We're bidding for a grid operator's tender for a battery drone. Its line crews want to fly pilot ropes between pylons, and to survey the same lines with a camera. It's a multi-rotor machine that lifts 10 kg, with thrust for twice its loaded weight. We need 14 minutes in the air with the full load and 25 without. Ready to fly but unloaded, it may weigh 25 kg at most. It has to hold position beside steel towers and live conductors, work in drizzle, stand on a 15 degree slope without tipping, and survive a loaded landing at 2.5 g. The pilot must be able to stop the rotors from afar even if the flight computer hangs.

It travels in a van with everything else, so folded it must fit a space of 1,000 x 900 x 700 mm. One person folds and unfolds it by hand, without tools. Crews change a propeller or a motor on site with ordinary keys. Their rope releases and camera mounts exist already: four M4 on a 40 mm square, or an M10 eye in the middle. They hang under the craft and need 180 mm of height over a 150 mm square, plus 12 V at 2 A and two control signals.

Reckon with 100 a year. The tender is scored largely on price, so parts and labour should stay near 7,000 euros; where a dearer material only buys a little mass, leave it. We have an ordinary light-engineering works: moulding presses, sheet-metal and welding shops, lathes, mills, plastic and metal printers, thermoforming, and an electronics line. Foundries, composite makers, rubber moulders, heat treaters and platers are all within a day's drive.

# The design

**What 10 kg asks of the rotors**

I allow 20 kg for the craft with batteries, so it takes off at 30 kg. The drawn parts add up nearer 22 kg, which adds 7% to the loads below. Six rotors then hover at 30 x 9.81 / 6 = 49 N each, and twice the weight is 98 N each. Those two figures size the motors, arms and hinges. The third case is a 2.5 g landing on one skid: 30 x 9.81 x 2.5 / 2 = 370 N in each of its two legs.

**Six open discs, not four stations**

Four arms are fewer to build, with single rotors or with eight in coaxial pairs. But for one propeller size, ideal hover power goes with one over the root of disc area. Four discs instead of six need √1.5 = 1.22 times the power, even if a coaxial pair counts as one perfect disc. My loaded estimate of 16.5 minutes falls to 13.5, and misses 14. Larger propellers on four arms recover the area, but each motor then needs nearly twice the torque.

So there are six arms with 29 inch folding propellers. Motors stand 800 mm from the centre and from their neighbours, which leaves 64 mm between discs of 736 mm. Spin directions alternate.

**Folding down past the skids**

Arms folded level along the hub would run into the next hinge, 347 mm away, since 453 mm of arm lies beyond each. So these fold down. The hinge lies 347 mm from the centre. The two folded pods beside the skids then hang about 40 mm outside the skid tubes, and all six end 12 mm above the ground, which sets the arm height of 522 mm. Folded, the craft is about 865 x 800 x 595 mm.

The hinge pin lies 11.5 mm below the tube's axis, and the fixed socket's ears butt on the folding socket above it, so thrust closes the joint. At 98 N x 0.453 m = 44 N m, with about 25 mm between pin and ears, the pin carries 1.8 kN: 46 MPa in double shear on 5 mm. A hand-turned collar on an M39 x 1.5 thread keeps the joint shut. A wave spring and an O-ring keep it from working loose. Two polyurethane plugs rub on the hinge, so an unlocked arm should sink rather than drop.

**Tubes that suit the price**

Each arm is 30 x 1.5 mm tube in 7075 aluminium. From the outer hub clamp to the rotor is 652 mm: 98 x 652 / 912 = 70 MPa, far below its yield of about 500. Stiffness decides the size. This tube bends about 9 mm at full thrust, and a 25 mm one would bend 16. Carbon tube would save about 0.6 kg over all six arms. The mass limit doesn't need that, and the price does need plain sawn, drilled stock. Legs, skids, rails and hub plates follow the same choice.

**A hub that opens from above**

Two plates, 3 and 2 mm thick, stand 44 mm apart. Each arm lies in two milled saddles 38 mm apart, under caps. At full thrust the outer cap is pushed up with 98 x (800 - 105) / 38 = 1.8 kN, or 0.9 kN for each of the two M4 screws that clamp it. A dowel through the tube's underside sets its rotation.

The power board lies between the plates, and the flight controller stands above on rubber dampers. A vacuum-formed ASA canopy covers both. At 100 a year, one forming tool and a routed trim beat an injection mould.

**Motor, driver and propeller as one pod**

Torque comes to 0.095 N m an ampere. At 30 kg hover takes 1.7 N m against a rating of 1.8, and twice that thrust takes 3.4 against a peak of 3.6. The driver's 40 A limit would allow 3.8. No gearbox is needed.

I buy stator and magnets as a frameless kit and make the housing. The base can then carry three plugs that mate with the driver board below it. The pod is milled from 6061, and a finned cover takes the driver's heat. Two sealed 12 x 24 x 6 bearings carry the shaft. Its head and a washer under the lower bearing take the thrust.

At 3,600 rpm a 52 g blade, with its centre of mass about 160 mm out, pulls 0.052 x 377² x 0.16 = 1.2 kN. A steel sleeve clamped between yoke and cap carries that, so its M6 screw isn't bent.

**Batteries between the legs**

Hovering loaded takes 3.1 kW. Six cells in series would mean 140 A; twelve bring it to 70 A. Four bought 6-cell 12 Ah packs make two strings, each with a 150 A fuse. At the 240 A limit of all six drivers, a string carries 120 A.

The packs lie on two tiers of bent trays. A single tier would fit too, but the second brings half the packs 127 mm nearer the hub, and its rails tie the splayed legs at another height. The payload plate hangs under the lower rails, 211 mm above the ground.

In the landing case a leg bends most below its lower rail: 370 x sin 20° x 199 / 375 = about 70 MPa in 20 x 1.5 mm tube. The nylon joints and clamps are printed from powder. None passes 800 a year, too few to pay for moulds.

**Leads, compasses and the stop**

Two supply wires and a signal lead run inside each arm, pass the hinge through lined holes, and lie in a coil with 126 mm of slack. Folding draws about 20 mm of it; the rest lets a pod come off far enough to be unplugged.

Three satellite and compass heads stand on masts 292 mm out, away from the power board. An arm's plus and minus lie side by side, so their fields largely cancel.

Throttle signals pass a gate on the power board. It needs both the latched arming button and the command radio's line, and neither goes through the flight controller.

**Building and mending it**

The lower plate gets its saddles, power board and landing gear first, so the hub stands by itself. Arms are built on the bench, laid in from above and plugged in. Antenna leads go into notches in the caps before the upper plate closes them. Avionics, canopy, propellers and packs follow.

On site, a propeller comes off whole with four screws. A pod comes off with two clamp screws, a locating screw and three plugs. Changing a whole arm means opening the hub, which is depot work.

**Check against the brief**

- Payload 10 kg, thrust twice the weight: missed on paper. It takes 3.4 N m at 30 kg but 3.63 at 32, against a peak of 3.6. Loaded hover, only 6% below the motor's continuous rating at 30 kg, then passes it too. The craft must lose at least 0.4 kg, which carbon arm tubes would save, or get larger motors; thrust to be tested.
- Flight time: 24 Ah x 0.8 / 70 A = 16.5 minutes loaded, and 1,066 Wh x 0.8 / 1.8 kW = 28 unloaded; both to be tested. At 32 and 22 kg they fall to about 15 and 24.6. The second misses 25 until that 0.4 kg comes off.
- Mass: about 22 kg against 25, an estimate to be weighed: packs 6.2, arms with propellers 10.9, hub and avionics 2.6, landing gear 1.9, main leads and plugs 0.5.
- Folded size: met, 865 x 800 x 595 mm against 1,000 x 900 x 700. With 12 mm under the pods, it must be folded on flat ground.
- Folding by hand: met, with six hand-turned collars and no tools. The propellers are turned across the arms first, and their blades folded in.
- Propeller and motor change with keys: met, with 2 and 3 mm hexagon keys.
- Payload mounting: met; 211 mm of height against 180, four M4 on 40 mm and a 10.5 mm hole. The 12 V regulator gives 3 A and also feeds a video radio of about 0.2 A. Two signals are wired. A battery lead crosses one of the M4 holes 4 mm above the plate, and must be tied clear of the screw there.
- Slope: met. The skids reach 285 mm from the centre, so even with all its mass at the top, 595 mm up, it would stand at 25 degrees.
- Landing at 2.5 g: to be tested. The leg tubes hold on paper; the nylon tees are the doubt, and their stresses must be worked out first.
- Remote stop: met by the wiring, if each driver stops when its throttle signal does; that is to be tested. Only unplugging the packs isolates them fully.
- Towers and live lines: to be tested. Both disturb the compasses, so heading without them must be worked out.
- Drizzle: to be tested. Bearings are sealed, pods drained and boards to be varnished, but the motors are open.
- Cost: not costed against the 7,000 euros yet; due before the bid. Aluminium tube, flat plates, printed nylon and the formed canopy serve it.

The driver board is my weakest spot. Its copper runs hot. Its current-sense amplifier runs on 12 V, and only a 10 kΩ resistor and the 60 A trip guard the processor's 3.3 V input. That input needs a clamp to 3.3 V, and the copper's temperature must be calculated. Both need bench tests before the first flight.

design.py (build123d, millimetres) builds the pieces and their assembly, and ends with product, the parts list, where each made piece names the folder of its shop programs. Its other words: bodies: what moves as one, the first standing still; joins: how the copies of a body hold; joints: a tree, each at 0 in the pose drawn; stops: copies that meet at the end of a range; cables: drawn only; order: each copy with the way it comes from, and how far; show: about six seconds of the product at work; carries: the load of its use; yearly: how many are made in a year; spec: the ratings, loads, sizes and flows of such a product; drives: what moves each axis; tools: tool points with their payload; balances: it walks, flies, swims or balances. Part 1 of 3:

FILE: design.py
"""Folding hexacopter for line stringing and survey work: 1,600 mm between opposite motors, 29 inch propellers, 12 cells."""

import functools
import math

from build123d import *


# ---------------------------------------------------------------- layout
ARM_ANGLES = (30, 90, 150, 210, 270, 330)  # the skids run along x
ARM_Z = 522  # arm axes above the ground; on an arm, heights count from its axis
MOTOR_RADIUS = 800
HINGE_RADIUS = 347
ROTOR_ANGLES = (172, 102, 148, 10, 90, 105)
ROTOR_HANDS = (-1, 1, -1, 1, -1, 1)  # 1 turns anticlockwise from above
CLEAR = {3: 3.4, 4: 4.5, 5: 5.5}  # clearance holes, ISO 273
PITCH = {3: 0.5, 4: 0.7, 5: 0.8, 6: 1}  # coarse threads, ISO 261
RIVET, RIVET_HOLE, RIVET_HEAD, RIVET_BULB, RIVET_MANDREL, RIVET_CONE = 3.2, 3.3, 6.7, 4.6, 2, 1.01  # blind rivets, ISO 15977 and 15978
LEAD_IN = 0.5

# ---------------------------------------------------------------- canopy
LOBE, LOBE_WIDTH, LOBE_CORNER = 163, 70, 16  # the hub's outline has a lobe for each arm
WAIST, WAIST_BLEND = 153, 150  # and a shallow waist between two lobes
CANOPY_RIM = 483
CANOPY_WALL, CANOPY_DRAFT = 1.5, 3
SHOULDER_HEIGHT, SHOULDER_RADIUS = 72, 7
DOME_FOOT, DOME_RISE = 141, 40
CHEEK_LINE = ((-140, 50), (25, 108), (140, 58))  # where the dome's flat cheeks meet the shoulder
CHEEK_SLOPE, CHEEK_RIDGE, CHEEK_FOOT = 38, 10, 4
NOTCH_RADIUS = 20
CANOPY_SCREW_Z, CANOPY_WASHER = 510, 1

# ---------------------------------------------------------------- hub
PLATE_GAP, LOWER_PLATE, UPPER_PLATE, PLATE_INSET = 44, 3, 2, 7
HUB_FLOOR, HUB_CEILING = ARM_Z - PLATE_GAP / 2, ARM_Z + PLATE_GAP / 2
HUB_BOTTOM, HUB_TOP = HUB_FLOOR - LOWER_PLATE, HUB_CEILING + UPPER_PLATE
BAY_ANGLES = (0, 60, 120, 180, 240, 300)
CLAMP_RADII = (105, 143)
CLAMP_WIDTH, CLAMP_THICK, CLAMP_SPLIT, CLAMP_BOLTS = 48, 10, 0.6, 38
CLAMP_SCREW_SEAT, CLAMP_COUNTERBORE, CLAMP_PLATE_SCREWS, CLAMP_NOTCH = 9, 7.5, 20, 7
DOWEL, DOWEL_LENGTHS, DOWEL_HOLE, DOWEL_SLIP = 3, (12, 8), 2.98, 3.03  # the inner one reaches into the tube, and clocks it
WALL_RADIUS, WALL_THICK, WALL_LENGTH, WALL_HEIGHT = 139.5, 2.5, 102, PLATE_GAP - 0.5
TAB_WIDTH, TAB_SPACING, TAB_SLOT = 14, 60, 3
WALL_BOSS, INSERT_LENGTH = 11, 8
STANDOFF_RADIUS = 85
OPENING, LID, LID_THICK = 156, 202, 2  # the power board lifts out through the upper plate; the avionics stand on its lid
LID_TOP = HUB_TOP + LID_THICK
HATCH_RADIUS, HATCH_CORNER = 36, 6
WINDOW_SPOTS, WINDOW_SIZE = ((36, 52), (-36, 52), (-36, -52), (36, -52), (63, -24)), 16  # for leads
GASKET_THICK, GASKET_WIDTH, GASKET_SQUEEZE = 3, 10, 1.9
MAIN_GLAND, PAYLOAD_GLAND = (20, 25, 27), (12, 15, 22)  # thread, across flats, height
GLAND_THREAD, GLAND_PITCH, GLAND_NUT, GLAND_PLAY, GLAND_Y = 8, 1.5, 5, 0.2, 18
BUTTON_X, BUTTON_BARREL, BUTTON_HOLE, BUTTON_DEPTH, BUTTON_TAB, SWITCH_NUT_AT = 112, 12, 12.2, 18, 5, 2
PAYLOAD_HOLE_SPOT, PAYLOAD_LEAD = (-105, 14), 2.5
MAIN_GLAND_SPOTS, MAIN_LEAD = ((0, -GLAND_Y), (0, GLAND_Y)), 6

# ---------------------------------------------------------------- power board and avionics
BOARD_VOLTS, DRIVER_AMPS, DRIVER_TRIP = 50.4, 40, 60  # twelve full cells; each driver holds its motor to the first current, and shuts its bridge at the second
POWER_BOARD, POWER_BOARD_THICK, POWER_BOARD_LIFT = 124, 2, 10
POWER_BOARD_SCREWS, POWER_BOARD_ANGLES = 54, (60, 120, 240, 300)
POWER_BOARD_TOP = HUB_FLOOR + POWER_BOARD_LIFT + POWER_BOARD_THICK
MAIN_PAD_X, MAIN_PAD_HOLE = 3.7, 4.5
ARM_PLUG, ARM_PLUG_RADIUS, ARM_PLUG_PITCH, ARM_PLUG_HOLE = (32, 15.5, 8.2), 44, 7.2, 2.7  # XT60, mated
ARM_PLUG_PINS = ARM_PLUG_RADIUS + 2
SIGNAL_SOCKET = (54, 15)  # beside each arm's plug
AUX_SOCKETS = ((-22, 14), (-22, -14), (22, 14))  # feeds of the three regulators
LINK_SOCKET, STOP_SOCKET, ARMING_SOCKET = (21, -9), (21, 5), (57, 0)  # to the flight controller, the command radio and the arming switch
DECK, DECK_CORNER, DECK_THICK = (96, 72), 8, 2
DAMPER_GRID, DAMPER_HEIGHT, DAMPER_HOLE = (80, 56), 10, 7
DECK_TOP = LID_TOP + DAMPER_HEIGHT + DECK_THICK
CONTROLLER = (64, 42, 20)
REGULATOR, REGULATOR_SPOTS = (32, 18, 10), ((-80, 18), (-80, -18), (80, 18))
RADIO, RADIO_Y = (44, 28, 10), 64

# ---------------------------------------------------------------- arms
ARM_TUBE, ARM_WALL, SOCKET_BORE = 30, 1.5, 30.2
INNER_TUBE_START = 98
GRIP_THICK, GRIP_SQUEEZE, GRIP_SLIT = 4, 0.2, 0.4
GRIP_LEADS = ((ARM_PLUG_PITCH / 2, -4.5, 4), (-ARM_PLUG_PITCH / 2, -4.5, 4), (0, 3, 3.2))  # across, up and diameter of plus, minus and signal
COIL_START, COIL_RADIUS, COIL_PITCH, COIL_TURNS = 404, 11, 60, 4  # 126 mm of slack: the fold draws 20, and a pod comes off far enough to be unplugged
INLINE_RADIUS, SUPPLY_PLUG, SIGNAL_PLUG = 692, (6, 30), (20, 6, 4)  # each half passes the hinge's wire ways
# Fixed and folding socket: lengths count outward from the hinge.
FIXED_LENGTH, FIXED_SLEEVE, FIXED_BAND_START, FIXED_SEAT = 75, 36, -41, -25
LOCK_THREAD, LOCK_PITCH, THREAD_START, THREAD_END = 39, 1.5, -15, -8
THREAD_RELIEF, THREAD_RELIEF_WIDTH, LOCK_RING_CORD = 36.6, 3, 2  # an O-ring lies in the relief, and brakes the collar
HINGE_HEAD, HINGE_FLOOR, HINGE_HOLLOW = 36.9, 12, 27
FOLDING_LENGTH, FOLDING_SLEEVE, FOLDING_FACE, FOLDING_FLOOR = 65, 33.9, 10.5, 16
PIN_DROP, PIN, PIN_LENGTH, PIN_SEAT, PIN_RUNNING = 11.5, 5, 20, 0.02, 0.03  # the pins are slip fits, set in retaining compound
LUG_RADIUS, FORK_GAP, FORK_DEPTH, HINGE_EAR_FOOT = 6, 6.1, 15, 4.5  # the fixed socket has two lugs below, and two ears above that butt on the folding one
QUADRANT, QUADRANT_THICK, QUADRANT_HEEL, QUADRANT_CORNER, HORN = 24, 6, 1, 2.5, 28.5  # the folding socket's blade: radii about the pin
STOP_PIN, STOP_PIN_LENGTH, STOP_PIN_AT = 3, 16, (14.2, 6.5)  # the horn meets it at 90 degrees, 25.7 from the hinge's pin
BRAKE, BRAKE_LENGTH, BRAKE_HOLE, BRAKE_FLOOR, BRAKE_AT, BRAKE_SQUEEZE = 6, 7, 5.8, 5.5, 0.5, 1  # two plugs rub on the quadrant with about 5 N m
BRAKE_SPACING = QUADRANT_THICK + BRAKE - 2 * BRAKE_SQUEEZE
WIRE_WAY, WIRE_WAY_MOUTH, WIRE_WAY_SPOTS = 9, 9.8, ((8.8, -0.5), (-8.8, -0.5))
LINER_BORE, LINER_LENGTH, LINER_PROUD = 8, 8, 1.25
FIXED_RIVET, FOLDING_RIVET, RIVET_SINK = -35, 22, 0.5
COLLAR, COLLAR_LENGTH, COLLAR_MOUTH, COLLAR_BORE, COLLAR_LIP, COLLAR_LIP_BORE, COLLAR_TRAVEL = 43, 52, -20, 37.2, 4, 34.2, 29
COLLAR_RELIEF, COLLAR_RELIEF_WIDTH, COLLAR_SKIRT_BORE = 39.4, 3, 39.9  # the relief lets the collar draw up further, so that it always tightens
WAVE_OUTSIDE, WAVE_THICK, WAVES, WAVE_FITTED, WAVE_DRAWN, WAVE_FREE = 36.8, 0.6, 5, 0.7, 1, 1.25  # the spring under the collar's lip, 160 N as fitted
FOLDING_SHOULDER = COLLAR_MOUTH + COLLAR_LENGTH - COLLAR_LIP - WAVE_FITTED
STOP_RING_CORD, STOP_GROOVE_DEPTH, STOP_GROOVE_WIDTH, SLEEVE_GROOVE = 1.5, 0.5, 1.6, 45
STOP_RING_AT = COLLAR_MOUTH + COLLAR_LENGTH + COLLAR_TRAVEL + STOP_RING_CORD / 2
INNER_TUBE = HINGE_RADIUS + FIXED_SEAT - INNER_TUBE_START

# ---------------------------------------------------------------- motor pod, about the motor's axis
POD, POD_TOP, POD_BOTTOM, POD_CAVITY, POD_DECK, POD_EDGE = 90, 14, -15, 84, 3.5, 1
POD_NECK, POD_NECK_SIDES, POD_BLEND = -46, (-19, 26.5), 6.5
POD_BOSS, POD_BOSS_END, POD_SEAT, POD_RIB = 35, -86, -48, 8
POD_GROOVES, POD_GROOVE_DEPTH, POD_GROOVE_START = (-82, -76, -70), 0.6, 55  # they leave ribs round the boss, from so many degrees beside the ear
POD_WAY, POD_GRIP_AT = 20, -47.5
POD_EAR_REACH, POD_EAR_HEIGHT, POD_SPOT_FACE, POD_SLIT = 26, 14, 8, 1.5
POD_SLIT_SAW, POD_SLIT_END = 32, (-64, 30.4)
POD_SCREWS, POD_SCREW_Y, POD_PEG = (-79, -67), 21.8, -62
COVER, COVER_SEAT, COVER_PLATE, FIN_HEIGHT, FIN_PITCH, FIN_GAP = 86, -13, 2.5, 2.5, 7.5, 6
COVER_REBATE, COVER_REBATE_FLOOR = COVER + 0.1, COVER_SEAT + 0.2  # the cover bears on the board's spacers, not in its rebate
DRAIN, DRAIN_SPOTS = 2.5, ((40, FIN_PITCH / 2), (-40, -FIN_PITCH / 2))
COVER_SCREWS = 7 * FIN_PITCH  # their square, so that each lies between two fins
POD_POST, POD_POST_BLEND, POD_POST_THREAD = 8, 4.5, 7
DRIVER_BOARD, DRIVER_THICK, DRIVER_SPACER, DRIVER_LIFT, GAP_FILLER = 82, 1.6, 6, 2, 76
DRIVER_TOP = COVER_SEAT + DRIVER_LIFT + DRIVER_THICK
DRIVER_FEED, DRIVER_SIGNAL, LAND_HOLE = (-28, 8), (-33, 0), 3
PHASE_RADIUS, PHASE_ANGLES, PHASE_HOLE, PHASE_PLAY, PHASE_LEAD = 33, (-27, 0, 27), 7, 0.5, 3.5
BULLET, BULLET_LENGTH, BULLET_BUSH, BULLET_SOCKET, BULLET_SOCKET_HEIGHT, BULLET_ENGAGED = 4, 17.5, 11, 5.5, 13, 9  # the board plugs onto the motor as it goes in
OUTER_TUBE = MOTOR_RADIUS + POD_SEAT - HINGE_RADIUS - FOLDING_FLOOR

# ---------------------------------------------------------------- motor, heights from the pod's top
BASE_FLANGE, BASE_FLANGE_THICK, BASE_PILOT, BASE_PILOT_HEIGHT = 87, 2.5, 28, 2
BASE_PILOT_SEAT, BASE_SCREWS, BASE_THREAD_DEPTH = BASE_PILOT + 0.05, 38, 8
BASE_SHOULDER, BASE_WEB = 53, 21.5
STATOR, STATOR_BORE, STATOR_YOKE, STATOR_START, STACK, SLOTS = 80, 48, 56, 7, 20, 36
TOOTH, TOOTH_TIP, SLOT_MOUTH, COIL_OVERHANG = 2.6, 1.4, 1.4, 2.5
STATOR_END, STATOR_SEAT = STATOR_START + STACK, STATOR_BORE - 0.05
BEARING_BORE, BEARING_INNER, BEARING_SPLIT, BEARING, BEARING_WIDTH = 12, 15.8, 16.4, 24, 6  # 6901-2RS
BEARING_SEAT = 24.02  # H7, with retaining compound
SHIM, SHIM_OUTSIDE = 0.5, 15.5  # the shim is picked at fitting, to take up the end play
MAGNETS, MAGNET_BORE, MAGNET_WIDTH = 42, 81, 5
BELL, FLUX_BORE, FLUX_START, FLUX_END = 88, 85, 4, 30
BELL_TOP, BELL_SEAT, BELL_EDGE = 33, 35, 1.5
BELL_PAD, BELL_HUB, BELL_HUB_START, BELL_ROOF, BELL_SPIGOT, BELL_SPIGOT_BORE = 38, 36, 28, 30.5, FLUX_BORE - 0.05, 81
BELL_BORE = 11.96  # press fit on the shaft
BELL_VENT, BELL_VENT_RADIUS, BELL_VENTS = 6, 31, 12
SHAFT_HEAD, SHAFT_HEAD_HEIGHT, SHAFT_FILLET, SHAFT_THREAD_DEPTH = 16, 3, 0.5, 10
THRUST_WASHER = 2

# ---------------------------------------------------------------- propeller
PROP_SCREWS = 26
YOKE_HUB, YOKE_WIDTH, YOKE_THICK, YOKE_BLEND = 36, 22, 8, 8
PIVOT, PIVOT_SCREW, PIVOT_BORE, PIVOT_PILOT = 36, 6, 6.2, 1.5
CAP_THICK, CAP_HOLE, CAP_WAIST, CAP_WAIST_LENGTH, CAP_BLEND = 3, 6.1, 10, 40, 6  # the waist leaves the four screws free
BLADE_WASHER, ROOT, ROOT_THICK, ROOT_HOLE, ROOT_DRAFT, ROOT_GAP = 0.5, 26, 8, 10, 2, 0.3
PIVOT_SLEEVE, SLEEVE_EDGE = ROOT_HOLE - 0.04, 0.3
FRICTION_RING, FRICTION_CORD, FRICTION_SQUEEZE, FRICTION_GROOVE = 15, 2, 0.4, 2.7  # a greased O-ring in the yoke presses each root up to its washer
BLADE_EDGE = 0.8
BLADE_ROWS = (  # 29 x 11 inch: from the pivot, leading edge, trailing edge, thickness, blade angle, camber, rise
    (6, 10, -10, 6.5, 0, 0, 0),
    (15, 10.5, -10.5, 6.3, 0, 0, 0),
    (26, 11.5, -13, 5.8, 6, 0.2, 0),
    (40, 14, -20, 5.2, 13, 0.8, 0),
    (55, 17, -29, 4.7, 17, 1.5, 0),
    (72, 19.5, -38, 4.4, 18.5, 2.7, 0.4),
    (91, 20.5, -41.5, 4.2, 18.3, 3.5, 0.7),
    (114, 21, -40.5, 4, 16.5, 3.8, 1),
    (141, 20.5, -38, 3.7, 14.1, 3.7, 1.3),
    (171, 19.5, -34.5, 3.4, 12.1, 3.4, 1.6),
    (204, 17.5, -31, 3, 10.5, 3.1, 2),
    (236, 15.5, -27, 2.6, 9.3, 2.7, 2.5),
    (267, 13, -23, 2.3, 8.3, 2.2, 3.1),
    (292, 10.5, -19.5, 2, 7.7, 1.8, 3.7),
    (310, 7, -16.5, 1.7, 7.3, 1.3, 4.1),
    (323, 3, -14, 1.5, 7, 0.8, 4.4),
    (332, -3, -11.5, 1.2, 6.9, 0.3, 4.6),
)
YOKE_TOP = BELL_SEAT + YOKE_THICK
CAP_LIFT = ROOT_GAP + ROOT_THICK + BLADE_WASHER
FRICTION_DEPTH = FRICTION_CORD - FRICTION_SQUEEZE - ROOT_GAP
BLADE_SWING = (-126, 130)  # of an anticlockwise blade, from the yoke to a screw head

# ---------------------------------------------------------------- antennas
MAST_ARMS, MAST_RADIUS = (0, 2, 4), 292
AERIAL_ARMS, AERIAL_RADIUS, AERIAL_LEAN = (1, 4), 277, 27
RING_CLAMP, MAST_CLAMP_WIDTH, AERIAL_CLAMP_WIDTH, RING_EAR = 42, 14, 10, 24.5
EAR_THICK, EAR_RADIUS, CLAMP_SLIT = 11, 4.5, 1.5
MAST_FOOT, MAST, MAST_HEIGHT, MAST_DISH, MAST_DISH_THICK, MAST_STUD = 29, 12, 31, 26, 2, 8.4
MAST_THREAD, MAST_RELIEF = 6, (4.6, 2)
ANTENNA, ANTENNA_HEIGHT = 61, 13
AERIAL_BOSS, AERIAL_BOSS_LENGTH, AERIAL_WALL, AERIAL_LENGTH = 12, 15, 2, 102
SMA, SMA_PITCH, SMA_ENGAGED, SMA_BODY, SMA_NUT, SMA_FACE, SMA_PLAY = 6.35, 0.706, 5, 8, 2, -2.5, 0.2  # SMA bulkhead socket, 1/4-36
TAPE_RADIUS, TAPE_WIDTH = 213, 20

# ---------------------------------------------------------------- landing gear
SKID_Y, SKID_LENGTH, GEAR_TUBE, GEAR_WALL = 288, 570, 20, 1.5
SLEEVE, SLEEVE_BORE, SLEEVE_LENGTH = 38, 19, 198
SKID_Z = SLEEVE / 2
LEG_X, SPLAY, LEG_LENGTH = 65, 20, 486
LEG_REACH = (HUB_BOTTOM - SKID_Z) / math.cos(math.radians(SPLAY))  # from the skid's axis to the hub
LEG_SOCKET, LEG_SOCKET_BORE, LEG_SOCKET_HEAD, LEG_SOCKET_LENGTH, LEG_BOLT, LEG_BOLT_HOLE = 26, 20.2, 10, 46, 32, 4.1
LEG_SOCKET_PLAN, LEG_SOCKET_CORNER = ((9, -14), (26, 12), (0, 34)), 7  # half of its head
LEG_SCREWS, LEG_SCREW_DEPTH = ((-17, 8), (17, 8), (0, 22)), 8.5
TEE, TEE_LENGTH, TEE_HEIGHT, TEE_EAR = 27, 36, 42, (16.5, 34)
RAIL, RAIL_WALL, RAIL_HEIGHTS = 16, 1, (222, 349)
RAIL_TEE_HEIGHT, RAIL_SOCKET, RAIL_SOCKET_LENGTH, RAIL_SEAT, RAIL_BORE = 34, 22, 36, 15, 16.3
TRAY_THICK, TRAY_LENGTH, TRAY_STRIP, TRAY_EAR, TRAY_CORNER = 1.5, 202, 18, 18, 5
TRAY_LIP, TRAY_BEND, TRAY_WINDOW, TRAY_WINDOW_X = 12, 1.5, (78, 40), -11
PACK_PAD, PACK_PAD_SPACING = (190, 14, 2), 54
PAYLOAD_PLATE, PAYLOAD_THICK, PAYLOAD_CORNER, PAYLOAD_RIVETS, PAYLOAD_HOLES, PAYLOAD_EYE = (148, 80), 3, 8, 60, 40, 10.5  # four M4 on a 40 square, and an M10 eye or hook
PAYLOAD_FACE = RAIL_HEIGHTS[0] - RAIL / 2 - PAYLOAD_THICK
PACK, PACK_YS = (200, 78, 62), (112, 66)
PACK_CORNER, PACK_END_CAP, PACK_PANEL, PACK_SEAM = 5, 30, (44, 34), 1
STRAP_X, STRAP_WIDTH, STRAP_THICK = 20, 25, 1.5
FUSE, FUSE_X, FUSE_FOOT = (22, 68, 18), 45, 4  # one for each string, under a tray
FUSE_STUD, FUSE_STUD_LENGTH, FUSE_STUDS = 3, 12, 26  # clinched flush, so that no head stands under a pack
PACK_PLUG, PACK_PLUG_LENGTH = 13, 46  # AS150, mated

UP, DOWN = (Align.CENTER, Align.CENTER, Align.MIN), (Align.CENTER, Align.CENTER, Align.MAX)


# ================================================================ helpers
def polar(radius, angle):
    return radius * math.cos(math.radians(angle)), radius * math.sin(math.radians(angle))


def turned(point, angle):
    c, s = polar(1, angle)
    return point[0] * c - point[1] * s, point[0] * s + point[1] * c


def bolt_circle(diameter, count=4, start=45):
    return [polar(diameter / 2, start + 360 * k / count) for k in range(count)]


def grid(across_x, across_y):
    return [(i * across_x / 2, j * across_y / 2) for i, j in ((1, 1), (-1, 1), (-1, -1), (1, -1))]


def half_section(*points):
    """The half section of a round piece, from (diameter, height) corners."""
    with BuildSketch(Plane.XZ) as section:
        Polygon(*[(d / 2, z) for d, z in points], align=None)
    return section.sketch


def ring(outside, bore, height):
    with BuildPart() as piece:
        with BuildSketch():
            Circle(outside / 2)
            Circle(bore / 2, mode=Mode.SUBTRACT)
        extrude(amount=height)
    return piece.part


def tapped_hole(size, depth):
    """Cuts a blind tapped hole and its pilot at the active locations."""
    pilot = round(size - PITCH[size], 1)
    bottom = depth + 3 * PITCH[size]
    with BuildPart(mode=Mode.PRIVATE) as hole:
        revolve(half_section((0, 0), (size, 0), (size, -depth), (pilot, -depth), (pilot, -bottom), (0, -bottom - pilot / 2 * math.tan(math.radians(20)))), Axis.Z)
    add(hole.part, mode=Mode.SUBTRACT)


def leg_y(height):
    return SKID_Y - (height - SKID_Z) * math.tan(math.radians(SPLAY))


# ================================================================ canopy and hub
def hub_outline(inset):
    corners = [p for a in ARM_ANGLES for p in (turned((LOBE, -LOBE_WIDTH / 2), a), turned((LOBE, LOBE_WIDTH / 2), a), polar(WAIST, a + 30))]
    with BuildSketch() as outline:
        Polygon(*corners, align=None)
        if inset:
            offset(amount=-inset, kind=Kind.INTERSECTION)
        fillet(outline.vertices().sort_by_distance((0, 0, 0))[6:], LOBE_CORNER - inset)
        fillet(outline.vertices().sort_by_distance((0, 0, 0))[:6], WAIST_BLEND + inset)
    return outline.sketch


@functools.cache
def canopy_body(inset):
    """The canopy as a solid, smaller all round by inset."""
    crown = (DOME_FOOT**2 + DOME_RISE**2) / (2 * DOME_RISE)
    with BuildPart() as dome:
        with Locations(Pos(0, 0, SHOULDER_HEIGHT + DOME_RISE - crown) * Rot(90, 0, 0)):
            Sphere(crown - inset, rotation=(0, 0, -90))
        split(bisect_by=Plane.XY.offset(SHOULDER_HEIGHT - inset))
        level, lean = polar(1, CHEEK_SLOPE)
        for a, b in zip(CHEEK_LINE, CHEEK_LINE[1:]):
            for side in (1, -1):
                outward = Vector(a[1] - b[1], side * (b[0] - a[0])).normalized()
                cheek = Plane((a[0], side * a[1], SHOULDER_HEIGHT), z_dir=outward * lean + Vector(0, 0, level))
                split(bisect_by=cheek.offset(-inset), keep=Keep.BOTTOM)
    with BuildPart() as body:
        extrude(Rot(0, 0, 60) * hub_outline(inset), amount=SHOULDER_HEIGHT - inset)
        draft(body.faces().filter_by(Plane.XY, reverse=True), Plane.XY, CANOPY_DRAFT)
        fillet(body.faces().sort_by(Axis.Z)[-1].edges(), SHOULDER_RADIUS - inset)
        add(dome.part)
        fillet(body.edges().filter_by(lambda e: e.center().Z > SHOULDER_HEIGHT + 3), CHEEK_RIDGE - inset)
        fillet(body.faces().filter_by(Plane.XY).sort_by(Axis.Z)[-1].inner_wires()[0].edges(), CHEEK_FOOT + inset)
    return body.part


def canopy_screw_seat():
    """On the skirt's outside, in the waist at +x, facing out; z counts from the ground."""
    waist = min(hub_outline(0).edges(), key=lambda e: e.distance_to((WAIST, 0, 0))).distance_to((0, 0, 0))
    x = waist - (CANOPY_SCREW_Z - CANOPY_RIM) * math.tan(math.radians(CANOPY_DRAFT))
    return Pos(round(x, 2), 0, CANOPY_SCREW_Z) * Rot(0, 90 - CANOPY_DRAFT, 0)


def make_canopy():
    seat = Pos(0, 0, -CANOPY_RIM) * canopy_screw_seat()
    with BuildPart() as canopy:
        add(canopy_body(0))
        add(canopy_body(CANOPY_WALL), mode=Mode.SUBTRACT)
        with BuildSketch(*[Plane.YZ.rotated((0, 0, a)) for a in ARM_ANGLES]):  # notches, open below so that it lifts off
            SlotCenterToCenter(2 * (ARM_Z - CANOPY_RIM), 2 * NOTCH_RADIUS, rotation=90)
        extrude(amount=LOBE + 1, mode=Mode.SUBTRACT)
        with Locations(seat, Rot(0, 0, 180) * seat):
            Hole(CLEAR[4] / 2, 2 * CANOPY_WALL)
    return canopy.part


def make_canopy_gasket():
    inset = CANOPY_WALL + (HUB_TOP - CANOPY_RIM) * math.tan(math.radians(CANOPY_DRAFT)) - GASKET_SQUEEZE
    with BuildPart() as gasket:
        extrude(hub_outline(inset), amount=GASKET_THICK)
        extrude(hub_outline(inset + GASKET_WIDTH), amount=GASKET_THICK, mode=Mode.SUBTRACT)
    return gasket.part


SADDLE_SCREW_SPOTS, PLATE_SCREW_SPOTS = ([turned((r, side * span / 2), a) for a in ARM_ANGLES for r in CLAMP_RADII for side in (-1, 1)] for span in (CLAMP_BOLTS, CLAMP_PLATE_SCREWS))
DOWEL_SPOTS = [polar(r, a) for a in ARM_ANGLES for r in CLAMP_RADII]
STANDOFF_SPOTS = [polar(STANDOFF_RADIUS, a) for a in BAY_ANGLES]
POWER_BOARD_SPOTS = [polar(POWER_BOARD_SCREWS, a) for a in POWER_BOARD_ANGLES]
LEG_SCREW_SPOTS = [turned((end * LEG_X + x, y - leg_y(HUB_BOTTOM)), a) for a in (0, 180) for end in (-1, 1) for x, y in LEG_SCREWS]


def hub_plate(thickness):
    """What both plates share."""
    with BuildPart() as plate:
        extrude(hub_outline(PLATE_INSET), amount=thickness)
        with Locations(*STANDOFF_SPOTS):
            Hole(CLEAR[3] / 2)
        with BuildSketch():
            with PolarLocations(WALL_RADIUS, len(BAY_ANGLES)):
                with GridLocations(0, TAB_SPACING, 1, 2):
                    SlotCenterToCenter(TAB_WIDTH, TAB_SLOT, rotation=90)
        extrude(amount=thickness, mode=Mode.SUBTRACT)
    return plate.part


def make_lower_plate():
    with BuildPart() as plate:
        add(hub_plate(LOWER_PLATE))
        with Locations(*LEG_SCREW_SPOTS, *SADDLE_SCREW_SPOTS):
            Hole(CLEAR[4] / 2)
        with Locations(*DOWEL_SPOTS):
            Hole(DOWEL_SLIP / 2)
        with Locations(*POWER_BOARD_SPOTS):
            Hole(CLEAR[3] / 2)
        with Locations(*MAIN_GLAND_SPOTS):
            Hole((MAIN_GLAND[0] + GLAND_PLAY) / 2)
        with Locations(PAYLOAD_HOLE_SPOT):
            Hole((PAYLOAD_GLAND[0] + GLAND_PLAY) / 2)
        with Locations((BUTTON_X, 0)):
            Hole(BUTTON_HOLE / 2)
    return plate.part


def make_upper_plate():
    with BuildPart() as plate:
        add(hub_plate(UPPER_PLATE))
        Hole(OPENING / 2)
        with Locations(*PLATE_SCREW_SPOTS):
            Hole(CLEAR[4] / 2)
    return plate.part


def make_avionics_plate():  # spreads the heat of regulators and radios, and hands it to the upper plate
    with BuildPart() as plate:
        with BuildSketch():
            Circle(LID / 2)
        extrude(amount=LID_THICK)
        with BuildSketch() as hatch:
            RegularPolygon(HATCH_RADIUS, 6)
            fillet(hatch.vertices(), HATCH_CORNER)
        extrude(amount=LID_THICK, mode=Mode.SUBTRACT)
        with Locations(*STANDOFF_SPOTS):
            Hole(CLEAR[3] / 2)
        with Locations(*WINDOW_SPOTS):
            Hole(WINDOW_SIZE / 2)
        with Locations(*grid(*DAMPER_GRID)):
            Hole(DAMPER_HOLE / 2)
    return plate.part


def make_side_wall():  # stands on the lower plate, with tabs in both plates
    with BuildPart() as wall:
        Box(WALL_THICK, WALL_LENGTH, WALL_HEIGHT, align=UP)
        with Locations(*[(0, side * TAB_SPACING / 2, -UPPER_PLATE + 0.2) for side in (-1, 1)]):
            Box(WALL_THICK, TAB_WIDTH, PLATE_GAP + 2 * (UPPER_PLATE - 0.2), align=UP)
        chamfer([e for k in (0, -1) for e in wall.edges().group_by(Axis.Z)[k]], LEAD_IN)
    return wall.part


def make_end_wall():  # carries a canopy screw
    seat = Pos(-WALL_RADIUS, 0, -HUB_FLOOR) * canopy_screw_seat() * Pos(0, 0, -CANOPY_WALL)
    with BuildPart() as wall:
        add(make_side_wall())
        with Locations(seat):
            Cylinder(WALL_BOSS / 2, seat.position.X, align=DOWN)
            Hole(5 / 2, INSERT_LENGTH + 2)  # heat-set insert M4
    return wall.part


def clamp_half():
    """What saddle and cap share; the tube's axis is z, and +y bears on a plate."""
    with BuildPart() as half:
        with BuildSketch():
            with Locations((0, CLAMP_SPLIT / 2)):
                Rectangle(CLAMP_WIDTH, (PLATE_GAP - CLAMP_SPLIT) / 2, align=(Align.CENTER, Align.MIN))
            Circle(ARM_TUBE / 2, mode=Mode.SUBTRACT)
        extrude(amount=CLAMP_THICK / 2, both=True)
    return half.part


def make_root_saddle():  # dowelled and screwed to the lower plate before an arm is laid in
    with BuildPart() as saddle:
        add(clamp_half())
        with Locations(Plane.XZ):
            Hole(DOWEL_HOLE / 2)
            with GridLocations(CLAMP_BOLTS, 0, 2, 1):
                Hole(4 / 2)
    return saddle.part


def make_root_cap():  # its own two screws clamp the tube; the upper plate is screwed onto it, over the antennas' leads
    with BuildPart() as cap:
        add(clamp_half())
        with Locations((0, PLATE_GAP / 2)):
            Hole(CLAMP_NOTCH / 2)
        with Locations(Pos(0, PLATE_GAP / 2, 0) * Rot(-90, 0, 0)):
            with GridLocations(CLAMP_BOLTS, 0, 2, 1):
                CounterBoreHole(CLEAR[4] / 2, CLAMP_COUNTERBORE / 2, PLATE_GAP / 2 - CLAMP_SCREW_SEAT)
            with GridLocations(CLAMP_PLATE_SCREWS, 0, 2, 1):
                Hole(4 / 2)
    return cap.part


def make_power_board():
    with BuildPart() as board:
        Cylinder(POWER_BOARD / 2, POWER_BOARD_THICK, align=UP)
        with Locations(*POWER_BOARD_SPOTS):
            Hole(3.2 / 2)
        with BuildSketch():  # a slot for the two leads of each pole
            with GridLocations(0, 2 * GLAND_Y, 1, 2):
                SlotCenterToCenter(2 * MAIN_PAD_X, MAIN_PAD_HOLE)
        extrude(amount=POWER_BOARD_THICK, mode=Mode.SUBTRACT)
        with Locations(*[turned((ARM_PLUG_PINS, side * ARM_PLUG_PITCH / 2), a) for a in ARM_ANGLES for side in (-1, 1)]):
            Hole(ARM_PLUG_HOLE / 2)
    return board.part


def make_controller_deck():  # the flight controller's heat sink too
    with BuildPart() as deck:
        with BuildSketch():
            RectangleRounded(*DECK, DECK_CORNER)
        extrude(amount=DECK_THICK)
        with Locations(*grid(*DAMPER_GRID)):
            Hole(DAMPER_HOLE / 2)
    return deck.part


# ================================================================ arms: z runs outward along the tube, y is up
DOWEL_AT, INNER_RIVET_AT = CLAMP_RADII[0] - INNER_TUBE_START, INNER_TUBE + FIXED_RIVET - FIXED_SEAT
OUTER_RIVET_AT, POD_PEG_AT, PEG_HOLE = FOLDING_RIVET - FOLDING_FLOOR, OUTER_TUBE + POD_PEG - POD_SEAT, 3.1


def make_inner_tube():
    with BuildPart() as tube:
        add(ring(ARM_TUBE, ARM_TUBE - 2 * ARM_WALL, INNER_TUBE))
        with Locations(Pos(0, -ARM_TUBE / 2, DOWEL_AT) * Rot(90, 0, 0)):
            Hole((DOWEL + 0.1) / 2, 2 * ARM_WALL)
        with Locations(Pos(0, 0, INNER_RIVET_AT) * Rot(0, 90, 0)):
            Hole(RIVET_HOLE / 2)
    return tube.part


def make_outer_tube():
    with BuildPart() as tube:
        add(ring(ARM_TUBE, ARM_TUBE - 2 * ARM_WALL, OUTER_TUBE))
        with Locations(Pos(0, 0, OUTER_RIVET_AT) * Rot(90, 0, 0)):
            Hole(RIVET_HOLE / 2)
        with Locations(Pos(-ARM_TUBE / 2, 0, POD_PEG_AT) * Rot(0, -90, 0)):
            Hole(PEG_HOLE / 2, 2 * ARM_WALL)
    return tube.part


def lead_grip(bore):
    """A plug for that bore, slit so that it goes onto finished leads from the side."""
    with BuildPart() as grip:
        Cylinder(bore / 2 + 2 * GRIP_SQUEEZE, GRIP_THICK, align=UP)
        for across, up, d in GRIP_LEADS:
            with Locations(Pos(across, up) * Rot(0, 0, math.degrees(math.atan2(up, across)))):
                Hole((d - GRIP_SQUEEZE) / 2)
                Box(bore, GRIP_SLIT, GRIP_THICK, align=(Align.MIN, Align.CENTER, Align.MIN), mode=Mode.SUBTRACT)
    return grip.part


def make_cord_grip():  # holds an arm's leads at the hub
    return lead_grip(ARM_TUBE - 2 * ARM_WALL)


def make_pod_grip():  # holds the driver's leads, and closes the pod
    return lead_grip(POD_WAY)


HINGE_PIN, HINGE_STOP = Pos(0, -PIN_DROP, 0) * Rot(0, 90, 0), Pos(0, *STOP_PIN_AT) * Rot(0, 90, 0)
BRAKE_SEATS = [Pos(side * BRAKE_SPACING / 2, BRAKE_FLOOR, BRAKE_AT) * Rot(-90, 0, 0) for side in (1, -1)]


def make_fixed_socket():
    end, relief = -FIXED_LENGTH, THREAD_START - THREAD_RELIEF_WIDTH
    with BuildPart() as fork:
        with Locations(HINGE_PIN):
            Cylinder(LUG_RADIUS, HINGE_HEAD)
        with Locations((0, HINGE_EAR_FOOT)):
            Box(HINGE_HEAD, HINGE_HEAD, FOLDING_FACE, align=(Align.CENTER, Align.MIN, Align.MIN))
        Cylinder(HINGE_HEAD / 2, FOLDING_FACE, align=UP, mode=Mode.INTERSECT)
    with BuildPart() as socket:
        revolve(half_section(
            (0, 0), (HINGE_HEAD, 0), (HINGE_HEAD, THREAD_END), (LOCK_THREAD, THREAD_END - 1), (LOCK_THREAD, THREAD_START),
            (THREAD_RELIEF, THREAD_START), (THREAD_RELIEF, relief), (LOCK_THREAD, relief),
            (LOCK_THREAD, FIXED_BAND_START), (FIXED_SLEEVE, FIXED_BAND_START - 1.5), (FIXED_SLEEVE, end + LEAD_IN), (FIXED_SLEEVE - 2 * LEAD_IN, end),
            (SOCKET_BORE + 2 * LEAD_IN, end), (SOCKET_BORE, end + LEAD_IN), (SOCKET_BORE, FIXED_SEAT),
            (HINGE_HOLLOW, FIXED_SEAT), (HINGE_HOLLOW, -HINGE_FLOOR), (0, -HINGE_FLOOR)), Axis.Z)
        with Locations(*WIRE_WAY_SPOTS):
            CounterSinkHole(WIRE_WAY / 2, WIRE_WAY_MOUTH / 2, HINGE_FLOOR, 90)
        add(fork.part)
        with Locations((0, 0, THREAD_END)):  # the fork's gap, deeper where the quadrant swings
            Box(FORK_GAP, COLLAR, COLLAR, align=UP, mode=Mode.SUBTRACT)
        with BuildSketch(Plane.XY.offset(-FORK_DEPTH)):
            SlotCenterPoint((0, HINGE_HEAD / 2), (0, -PIN_DROP - QUADRANT_HEEL), FORK_GAP)
        extrude(amount=FORK_DEPTH, mode=Mode.SUBTRACT)
        with Locations(*BRAKE_SEATS):
            Cylinder(BRAKE_HOLE / 2, HINGE_HEAD, align=UP, mode=Mode.SUBTRACT)
        with Locations(HINGE_PIN):
            Hole((PIN + PIN_SEAT) / 2)
        with Locations(HINGE_STOP):
            Hole((STOP_PIN + PIN_SEAT) / 2)
        with Locations(Pos(0, 0, FIXED_RIVET) * Rot(0, 90, 0)):
            Hole(RIVET_HOLE / 2)
    return socket.part


def quadrant_outline(reach):
    """The folding socket's blade from the side, about the pin: x runs outward, as far as reach, and y is up."""
    horn_face = STOP_PIN_AT[1] - STOP_PIN / 2
    with BuildSketch() as outline:
        Circle(QUADRANT)
        with BuildSketch(mode=Mode.ADD):
            Circle(HORN)
            with Locations((0, horn_face)):
                Rectangle(HORN, HORN, align=Align.MAX, mode=Mode.INTERSECT)
        with Locations((0, -QUADRANT_HEEL)):
            Rectangle(4 * HORN, HORN, align=(Align.CENTER, Align.MAX), mode=Mode.SUBTRACT)
        Circle(LUG_RADIUS)
        with Locations((0, -LUG_RADIUS)):
            Rectangle(reach, QUADRANT + LUG_RADIUS, align=Align.MIN)
        with Locations((reach, 0)):
            Rectangle(HORN, 4 * HORN, align=(Align.MIN, Align.CENTER), mode=Mode.SUBTRACT)
        for corner in ((-QUADRANT, horn_face), (-LUG_RADIUS, -QUADRANT_HEEL)):
            fillet(outline.vertices().sort_by_distance((*corner, 0))[0], QUADRANT_CORNER)
    return outline.sketch


def make_folding_socket():
    floor = FOLDING_SLEEVE - 2 * STOP_GROOVE_DEPTH
    grooves = [(d, at + side * STOP_GROOVE_WIDTH / 2) for at in (SLEEVE_GROOVE, STOP_RING_AT) for d, side in ((FOLDING_SLEEVE, -1), (floor, -1), (floor, 1), (FOLDING_SLEEVE, 1))]
    with BuildPart() as socket:
        revolve(half_section(
            (0, FOLDING_FACE), (HINGE_HEAD, FOLDING_FACE), (HINGE_HEAD, FOLDING_SHOULDER), (FOLDING_SLEEVE, FOLDING_SHOULDER), *grooves,
            (FOLDING_SLEEVE, FOLDING_LENGTH - LEAD_IN), (FOLDING_SLEEVE - 2 * LEAD_IN, FOLDING_LENGTH),
            (SOCKET_BORE + 2 * LEAD_IN, FOLDING_LENGTH), (SOCKET_BORE, FOLDING_LENGTH - LEAD_IN), (SOCKET_BORE, FOLDING_FLOOR), (0, FOLDING_FLOOR)), Axis.Z)
        with Locations(*[Pos(x, y, FOLDING_FACE) * Rot(180, 0, 0) for x, y in WIRE_WAY_SPOTS]):
            CounterSinkHole(WIRE_WAY / 2, WIRE_WAY_MOUTH / 2, FOLDING_FLOOR - FOLDING_FACE, 90)
        extrude(Pos(0, -PIN_DROP, 0) * Rot(0, -90, 0) * quadrant_outline(FOLDING_FACE), amount=QUADRANT_THICK / 2, both=True)
        with Locations(HINGE_PIN):
            Hole((PIN + PIN_RUNNING) / 2)
        with Locations(*[Pos(0, side * (HINGE_HEAD / 2 - RIVET_SINK), FOLDING_RIVET) * Rot(-90 * side, 0, 0) for side in (1, -1)]):
            CounterSinkHole(RIVET_HOLE / 2, RIVET_HEAD / 2, 5, 120)  # the collar slides over these rivets
            Cone(RIVET_HEAD / 2, RIVET_HEAD / 2 + RIVET_SINK * math.tan(math.radians(60)), RIVET_SINK, align=UP, mode=Mode.SUBTRACT)
    return socket.part


def make_lock_collar():  # z = 0 is its mouth, where a plain skirt squeezes the lock ring
    skirt, thread, lip = THREAD_START - COLLAR_MOUTH, THREAD_END - COLLAR_MOUTH, COLLAR_LENGTH - COLLAR_LIP
    with BuildPart() as collar:
        revolve(half_section(
            (COLLAR_SKIRT_BORE + 2 * LEAD_IN, 0), (COLLAR - 1, 0), (COLLAR, 0.5), (COLLAR, COLLAR_LENGTH - 2), (COLLAR - 4, COLLAR_LENGTH),
            (COLLAR_LIP_BORE, COLLAR_LENGTH), (COLLAR_LIP_BORE, lip), (COLLAR_BORE, lip), (COLLAR_BORE, thread + COLLAR_RELIEF_WIDTH),
            (COLLAR_RELIEF, thread + COLLAR_RELIEF_WIDTH), (COLLAR_RELIEF, thread), (LOCK_THREAD, thread), (LOCK_THREAD, skirt),
            (COLLAR_SKIRT_BORE, skirt - LEAD_IN), (COLLAR_SKIRT_BORE, 2 * LEAD_IN)), Axis.Z)
    return collar.part


# ================================================================ motor pod: the tube comes from -x
def pod_plan():
    with BuildSketch() as plan:
        Circle(POD / 2)
        with Locations((POD_NECK, POD_NECK_SIDES[0])):
            Rectangle(-POD_NECK, POD_NECK_SIDES[1] - POD_NECK_SIDES[0], align=Align.MIN)
        fillet(plan.vertices().filter_by(lambda v: POD_NECK + 1 < v.X < 0), POD_BLEND)
    return plan.sketch


def pod_boss_section():
    corner = Vector(POD_NECK_SIDES[0], POD_RIB / 2)
    tangent = polar(POD_BOSS / 2, math.degrees(math.atan2(corner.Y, corner.X) - math.acos(POD_BOSS / 2 / corner.length)))
    with BuildSketch() as section:
        Circle(POD_BOSS / 2)
        Rectangle(POD_EAR_REACH, POD_EAR_HEIGHT, align=(Align.MIN, Align.CENTER))
        fillet(section.vertices().filter_by(lambda v: 0 < v.X < POD_BOSS / 2), POD_BLEND)
        fillet(section.vertices().group_by(Axis.X)[-1], 1.5)
        Polygon(tangent, (corner.X, corner.Y), (corner.X, -corner.Y), (tangent[0], -tangent[1]), align=None)  # a rib gives the locating screw its thread
    return section.sketch


POD_GROOVE_PATH = (POD_BOSS + POD_SLIT_SAW) / 2 - POD_GROOVE_DEPTH


def pod_groove():
    with BuildSketch() as groove:
        with BuildLine(mode=Mode.PRIVATE) as path:
            CenterArc((0, 0), POD_GROOVE_PATH, POD_GROOVE_START, 360 - 2 * POD_GROOVE_START)
        SlotArc(path.wire(), POD_SLIT_SAW)
    return groove.sketch


def pod_cavity():
    with BuildSketch() as cavity:
        Circle(POD_CAVITY / 2)
        with PolarLocations(COVER_SCREWS / math.sqrt(2), 4, 45):  # posts for the cover screws
            SlotCenterPoint((POD_POST, 0), (0, 0), POD_POST, mode=Mode.SUBTRACT)
        offset(amount=-POD_POST_BLEND)
        offset(amount=POD_POST_BLEND)  # rounds the corners beside the posts
    return cavity.sketch


def make_motor_pod():
    with BuildPart() as pod:
        extrude(Plane.XY.offset(POD_BOTTOM) * pod_plan(), amount=POD_TOP - POD_BOTTOM, dir=(0, 0, 1))
        chamfer(pod.edges().filter_by(Axis.Z, reverse=True).filter_by(lambda e: e.center().X > POD_NECK + 0.1), POD_EDGE)
        extrude(Plane.YZ.offset(POD_BOSS_END) * pod_boss_section(), amount=POD_NECK - POD_BOSS_END, dir=(1, 0, 0))
        for at in POD_GROOVES:
            extrude(Plane.YZ.offset(at) * pod_groove(), amount=POD_SLIT / 2, both=True, mode=Mode.SUBTRACT)
        extrude(Plane.XY.offset(POD_TOP - POD_DECK) * pod_cavity(), amount=POD_TOP - POD_BOTTOM, dir=(0, 0, -1), mode=Mode.SUBTRACT)
        with Locations(Pos(0, 0, POD_BOTTOM) * Rot(180, 0, 0)):
            Hole(POD_CAVITY / 2, DRIVER_TOP - POD_BOTTOM)
            Hole(COVER_REBATE / 2, COVER_REBATE_FLOOR - POD_BOTTOM)
        with Locations(*[Pos(x, y, DRIVER_TOP) * Rot(180, 0, 0) for x, y in grid(COVER_SCREWS, COVER_SCREWS)]):
            tapped_hole(3, POD_POST_THREAD)
        with Locations((0, 0, POD_TOP)):  # motor foot: pilot, four M4, phase plugs
            Hole(BASE_PILOT_SEAT / 2, POD_DECK)
            with Locations(*bolt_circle(BASE_SCREWS)):
                Hole(CLEAR[4] / 2, POD_DECK)
            with Locations(*[polar(PHASE_RADIUS, a) for a in PHASE_ANGLES]):
                Hole((PHASE_HOLE + PHASE_PLAY) / 2, POD_DECK)
        with Locations(Pos(POD_BOSS_END, 0, 0) * Rot(0, -90, 0)):
            CounterSinkHole(SOCKET_BORE / 2, SOCKET_BORE / 2 + LEAD_IN, POD_SEAT - POD_BOSS_END, 90)
            Hole(POD_WAY / 2, -POD_BOSS_END - POD_CAVITY / 2 + 3)
        with BuildSketch():  # slit
            SlotCenterPoint((POD_BOSS_END, POD_SLIT_END[1]), POD_SLIT_END, POD_SLIT_SAW)
        extrude(amount=POD_SLIT / 2, both=True, mode=Mode.SUBTRACT)
        with Locations(*[(x, POD_SCREW_Y) for x in POD_SCREWS]):
            Cylinder(CLEAR[4] / 2, POD_EAR_HEIGHT, align=UP, mode=Mode.SUBTRACT)
            Cylinder(4 / 2, POD_EAR_HEIGHT, align=DOWN, mode=Mode.SUBTRACT)
            with Locations((0, 0, POD_EAR_HEIGHT / 2)):
                Cylinder(POD_SPOT_FACE / 2, POD_EAR_HEIGHT, align=UP, mode=Mode.SUBTRACT)
        with Locations(Pos(POD_PEG, POD_NECK_SIDES[0], 0) * Rot(90, 0, 0)):  # M3: its screw reaches through the tube, and holds the motor upright
            Hole(3 / 2, POD_RIB)
    return pod.part


FIN_GAP_YS = [(k - 5.5) * FIN_PITCH for k in range(12)]


def make_driver_cover():  # z = 0 is the face inside the pod
    with BuildPart() as cover:
        Cylinder(COVER / 2, COVER_PLATE + FIN_HEIGHT, align=DOWN)
        with Locations(*[(0, y, -COVER_PLATE) for y in FIN_GAP_YS]):
            Box(COVER + 2, FIN_GAP, FIN_HEIGHT, align=DOWN, mode=Mode.SUBTRACT)
        with Locations(*grid(COVER_SCREWS, COVER_SCREWS)):
            Hole(CLEAR[3] / 2)
        with Locations(*DRAIN_SPOTS):
            Hole(DRAIN / 2)
    return cover.part


def make_driver_board():
    with BuildPart() as board:
        Cylinder(DRIVER_BOARD / 2, DRIVER_THICK, align=UP)
        with Locations(*grid(COVER_SCREWS, COVER_SCREWS)):
            Hole(3.2 / 2)
        with Locations(*[polar(PHASE_RADIUS, a) for a in PHASE_ANGLES], DRIVER_FEED, (DRIVER_FEED[0], -DRIVER_FEED[1])):
            Hole(LAND_HOLE / 2)
    return board.part

def make_gap_filler():  # it flows as the cover closes and then cures, so it doesn't bend the board
    with BuildPart() as filler:
        Cylinder(GAP_FILLER / 2, DRIVER_LIFT, align=UP)
        with Locations(*grid(COVER_SCREWS, COVER_SCREWS)):
            Hole(DRIVER_SPACER / 2 + 0.5)
    return filler.part


# ================================================================ motor: z = 0 is the pod's top
def make_motor_base():
    top, pilot = STATOR_END, -BASE_PILOT_HEIGHT
    with BuildPart() as base:
        revolve(half_section(
            (BEARING_SEAT + 0.6, pilot), (BASE_PILOT - 0.6, pilot), (BASE_PILOT, pilot + 0.3), (BASE_PILOT, 0), (BASE_FLANGE, 0), (BASE_FLANGE, BASE_FLANGE_THICK),
            (BASE_SHOULDER, BASE_FLANGE_THICK), (BASE_SHOULDER, STATOR_START), (STATOR_SEAT, STATOR_START),
            (STATOR_SEAT, top - LEAD_IN), (STATOR_SEAT - 2 * LEAD_IN, top),
            (BEARING_SEAT + 0.6, top), (BEARING_SEAT, top - 0.3), (BEARING_SEAT, top - BEARING_WIDTH), (BASE_WEB, top - BEARING_WIDTH),
            (BASE_WEB, BEARING_WIDTH), (BEARING_SEAT, BEARING_WIDTH), (BEARING_SEAT, pilot + 0.3)), Axis.Z)
        with Locations(*[Pos(x, y) * Rot(180, 0, 0) for x, y in bolt_circle(BASE_SCREWS)]):
            tapped_hole(4, BASE_THREAD_DEPTH)
        with Locations(*[polar(PHASE_RADIUS, a) for a in PHASE_ANGLES]):
            Hole(PHASE_HOLE / 2)
    return base.part


@functools.cache
def make_stator_core():
    with BuildPart() as core:
        with BuildSketch(Plane.XY.offset(STATOR_START)):
            Circle(STATOR / 2)
            Circle(STATOR / 2 - TOOTH_TIP, mode=Mode.SUBTRACT)
            with PolarLocations(STATOR / 2, SLOTS, 180 / SLOTS):
                Rectangle(4 * TOOTH_TIP, SLOT_MOUTH, mode=Mode.SUBTRACT)
            with PolarLocations((STATOR + STATOR_YOKE) / 4 - 1, SLOTS):
                Rectangle((STATOR - STATOR_YOKE) / 2, TOOTH)
            Circle(STATOR_YOKE / 2)
            Circle(STATOR_BORE / 2, mode=Mode.SUBTRACT)
        extrude(amount=STACK)
    return core.part


def make_stator_winding():  # its coils are drawn as one body
    outside, inside = STATOR - 2 * TOOTH_TIP - 1, STATOR_YOKE + 1
    with BuildPart() as winding:
        with Locations((0, 0, STATOR_START - COIL_OVERHANG)):
            add(ring(outside, inside, STACK + 2 * COIL_OVERHANG))
        with Locations((0, 0, STATOR_START)):
            with PolarLocations((outside + inside) / 4, SLOTS):
                Box(outside - inside, TOOTH, STACK, align=UP, mode=Mode.SUBTRACT)
        with Locations((0, 0, STATOR_END)):  # between one coil and the next
            with PolarLocations((outside + inside) / 4, SLOTS, 180 / SLOTS):
                Box(outside - inside, 0.8, COIL_OVERHANG, align=UP, mode=Mode.SUBTRACT)
    return winding.part


def make_magnet_ring():  # 42 magnets on a thin carrier
    with BuildPart() as magnets:
        with BuildSketch(Plane.XY.offset(STATOR_START)):
            Circle(FLUX_BORE / 2 - 0.03)
            Circle(MAGNET_BORE / 2, mode=Mode.SUBTRACT)
            with PolarLocations(MAGNET_BORE / 2, MAGNETS):
                Rectangle(3, math.pi * MAGNET_BORE / MAGNETS - MAGNET_WIDTH, mode=Mode.SUBTRACT)
        extrude(amount=STACK)
    return magnets.part


def make_flux_ring():
    with BuildPart() as flux:
        with Locations((0, 0, FLUX_START)):
            add(ring(BELL, FLUX_BORE, FLUX_END - FLUX_START))
        chamfer(flux.edges().filter_by(GeomType.CIRCLE).group_by(Axis.Z)[-1].sort_by(SortBy.RADIUS)[0], 0.3)
    return flux.part


def make_motor_bell():
    nose = STATOR_END + SHIM
    with BuildPart() as bell:
        revolve(half_section(
            (BELL_BORE, nose), (SHIM_OUTSIDE, nose), (SHIM_OUTSIDE, BELL_HUB_START), (BELL_HUB, BELL_HUB_START), (BELL_HUB, BELL_ROOF),
            (BELL_SPIGOT_BORE, BELL_ROOF), (BELL_SPIGOT_BORE, BELL_HUB_START), (BELL_SPIGOT, BELL_HUB_START), (BELL_SPIGOT, FLUX_END),
            (BELL, FLUX_END), (BELL, BELL_TOP - BELL_EDGE), (BELL - 2 * BELL_EDGE, BELL_TOP), (BELL_PAD + 4, BELL_TOP), (BELL_PAD, BELL_SEAT),
            (BELL_BORE + 2 * LEAD_IN, BELL_SEAT), (BELL_BORE, BELL_SEAT - LEAD_IN)), Axis.Z)
        with Locations(*bolt_circle(PROP_SCREWS)):  # propeller seat: four M4
            Hole(4 / 2)
        with PolarLocations(BELL_VENT_RADIUS, BELL_VENTS):
            Hole(BELL_VENT / 2)
    return bell.part


def make_motor_shaft():  # its head carries the thrust and centres the propeller
    top, head = BELL_SEAT + SHAFT_HEAD_HEIGHT, SHAFT_HEAD - 0.05
    with BuildPart() as shaft:
        revolve(half_section(
            (0, 0), (BEARING_BORE - 0.6, 0), (BEARING_BORE, 0.3), (BEARING_BORE, BELL_SEAT), (head, BELL_SEAT), (head, top - LEAD_IN), (head - 2 * LEAD_IN, top), (0, top)), Axis.Z)
        fillet(shaft.edges().filter_by(GeomType.CIRCLE).filter_by_position(Axis.Z, BELL_SEAT - 0.1, BELL_SEAT + 0.1).sort_by(SortBy.RADIUS)[0], SHAFT_FILLET)
        with Locations(Rot(180, 0, 0)):
            tapped_hole(5, SHAFT_THREAD_DEPTH)
    return shaft.part


def make_thrust_washer():
    return ring(SHIM_OUTSIDE, CLEAR[5], THRUST_WASHER)


# ================================================================ propeller
def yoke_outline():
    with BuildSketch() as outline:
        SlotCenterToCenter(2 * PIVOT, YOKE_WIDTH)
        Circle(YOKE_HUB / 2)
        fillet(outline.vertices().filter_by(lambda v: abs(v.X) < YOKE_HUB / 2), YOKE_BLEND)
    return outline.sketch


def make_propeller_yoke():
    with BuildPart() as yoke:
        extrude(yoke_outline(), amount=YOKE_THICK)
        Hole(SHAFT_HEAD / 2)
        with Locations(*bolt_circle(PROP_SCREWS)):
            Hole(CLEAR[4] / 2)
        with Locations(*[(side * PIVOT, 0, YOKE_THICK) for side in (-1, 1)]):
            CounterBoreHole(PIVOT_SCREW / 2, ROOT_HOLE / 2, PIVOT_PILOT)
        with BuildSketch(Plane.XY.offset(YOKE_THICK)):  # grooves of the friction rings
            with GridLocations(2 * PIVOT, 0, 2, 1):
                Circle((FRICTION_RING + FRICTION_CORD + FRICTION_GROOVE) / 2)
                Circle((FRICTION_RING + FRICTION_CORD - FRICTION_GROOVE) / 2, mode=Mode.SUBTRACT)
        extrude(amount=-FRICTION_DEPTH, mode=Mode.SUBTRACT)
    return yoke.part


def make_pivot_sleeve():  # stands in the yoke's pilot, clamped by the screw through the cap, so that the screw isn't bent
    with BuildPart() as sleeve:
        add(ring(PIVOT_SLEEVE, PIVOT_BORE, PIVOT_PILOT + CAP_LIFT))
        chamfer(sleeve.edges().filter_by(GeomType.CIRCLE).group_by(SortBy.RADIUS)[-1], SLEEVE_EDGE)
    return sleeve.part


def make_propeller_cap():
    with BuildPart() as cap:
        with BuildSketch():
            SlotCenterToCenter(2 * PIVOT, YOKE_WIDTH)
            with GridLocations(0, CAP_WAIST + YOKE_WIDTH, 1, 2):
                RectangleRounded(CAP_WAIST_LENGTH, YOKE_WIDTH, CAP_BLEND, mode=Mode.SUBTRACT)
        extrude(amount=CAP_THICK)
        with GridLocations(2 * PIVOT, 0, 2, 1):
            Hole(CAP_HOLE / 2)
    return cap.part


def camber_line(row, shares):
    """Points (y, z) along the middle of a blade's section, at these shares of its chord."""
    _, nose, tail, _, angle, camber, rise = row
    ys = [nose + (tail - nose) * u for u in shares]
    return [(y, rise + y * math.tan(math.radians(angle)) + camber * (4 * u * (1 - u) - 0.8)) for y, u in zip(ys, shares)]


def aerofoil(row):
    """A cambered section with a blunt edge at nose and tail; the root's is an oval."""
    x, thickness, shares = row[0], row[3], (0, 0.04, 0.13, 0.3, 0.5, 0.7, 0.87, 0.96, 1)
    blend = min(x / 60, 1)
    backs, faces = [], []
    for u, (y, middle) in zip(shares, camber_line(row, shares)):
        fullness = (1 - blend) * 2 * math.sqrt(u * (1 - u)) + blend * 2.6 * math.sqrt(u) * (1 - u)
        half = (BLADE_EDGE + (thickness - BLADE_EDGE) * fullness) / 2
        backs.append((y, middle + half))
        faces.append((y, middle - half))
    steps = [0, 0.08, 0.19, 0.34, 0.5, 0.66, 0.81, 0.92, 1]
    with BuildSketch(Plane.YZ.offset(x)) as section:
        with BuildLine():
            add([Edge.make_spline([Vector(p) for p in side], parameters=steps) for side in (backs, faces)])
            Line(backs[0], faces[0])
            Line(backs[-1], faces[-1])
        make_face()
    return section.sketch


@functools.cache
def make_blade_ccw():  # z = 0 is the middle of its root
    rim = ROOT - ROOT_THICK * math.tan(math.radians(ROOT_DRAFT))
    with BuildPart() as blade:
        loft([aerofoil(row) for row in BLADE_ROWS])
        revolve(half_section((0, -ROOT_THICK / 2), (rim, -ROOT_THICK / 2), (ROOT, 0), (rim, ROOT_THICK / 2), (0, ROOT_THICK / 2)), Axis.Z.reverse())
        Hole(ROOT_HOLE / 2)
    return blade.part


def make_blade_cw():
    with BuildPart() as blade:
        add(make_blade_ccw())
        mirror(about=Plane.XZ, mode=Mode.REPLACE)
    return blade.part


# ================================================================ antennas: clamps have the arm's axis along x
def ring_clamp(width):
    with BuildPart() as clamp:
        Cylinder(RING_CLAMP / 2, width, rotation=(0, 90, 0))
        with BuildSketch():
            SlotCenterPoint((0, -RING_EAR + EAR_RADIUS), (0, -RING_EAR), 2 * EAR_RADIUS)
        extrude(amount=EAR_THICK / 2, both=True)
        with Locations((0, -RING_EAR)):
            Hole(CLEAR[3] / 2)
            Box(width, RING_CLAMP / 2, CLAMP_SLIT, mode=Mode.SUBTRACT)
        Cylinder(FIXED_SLEEVE / 2, width, rotation=(0, 90, 0), mode=Mode.SUBTRACT)
    return clamp.part
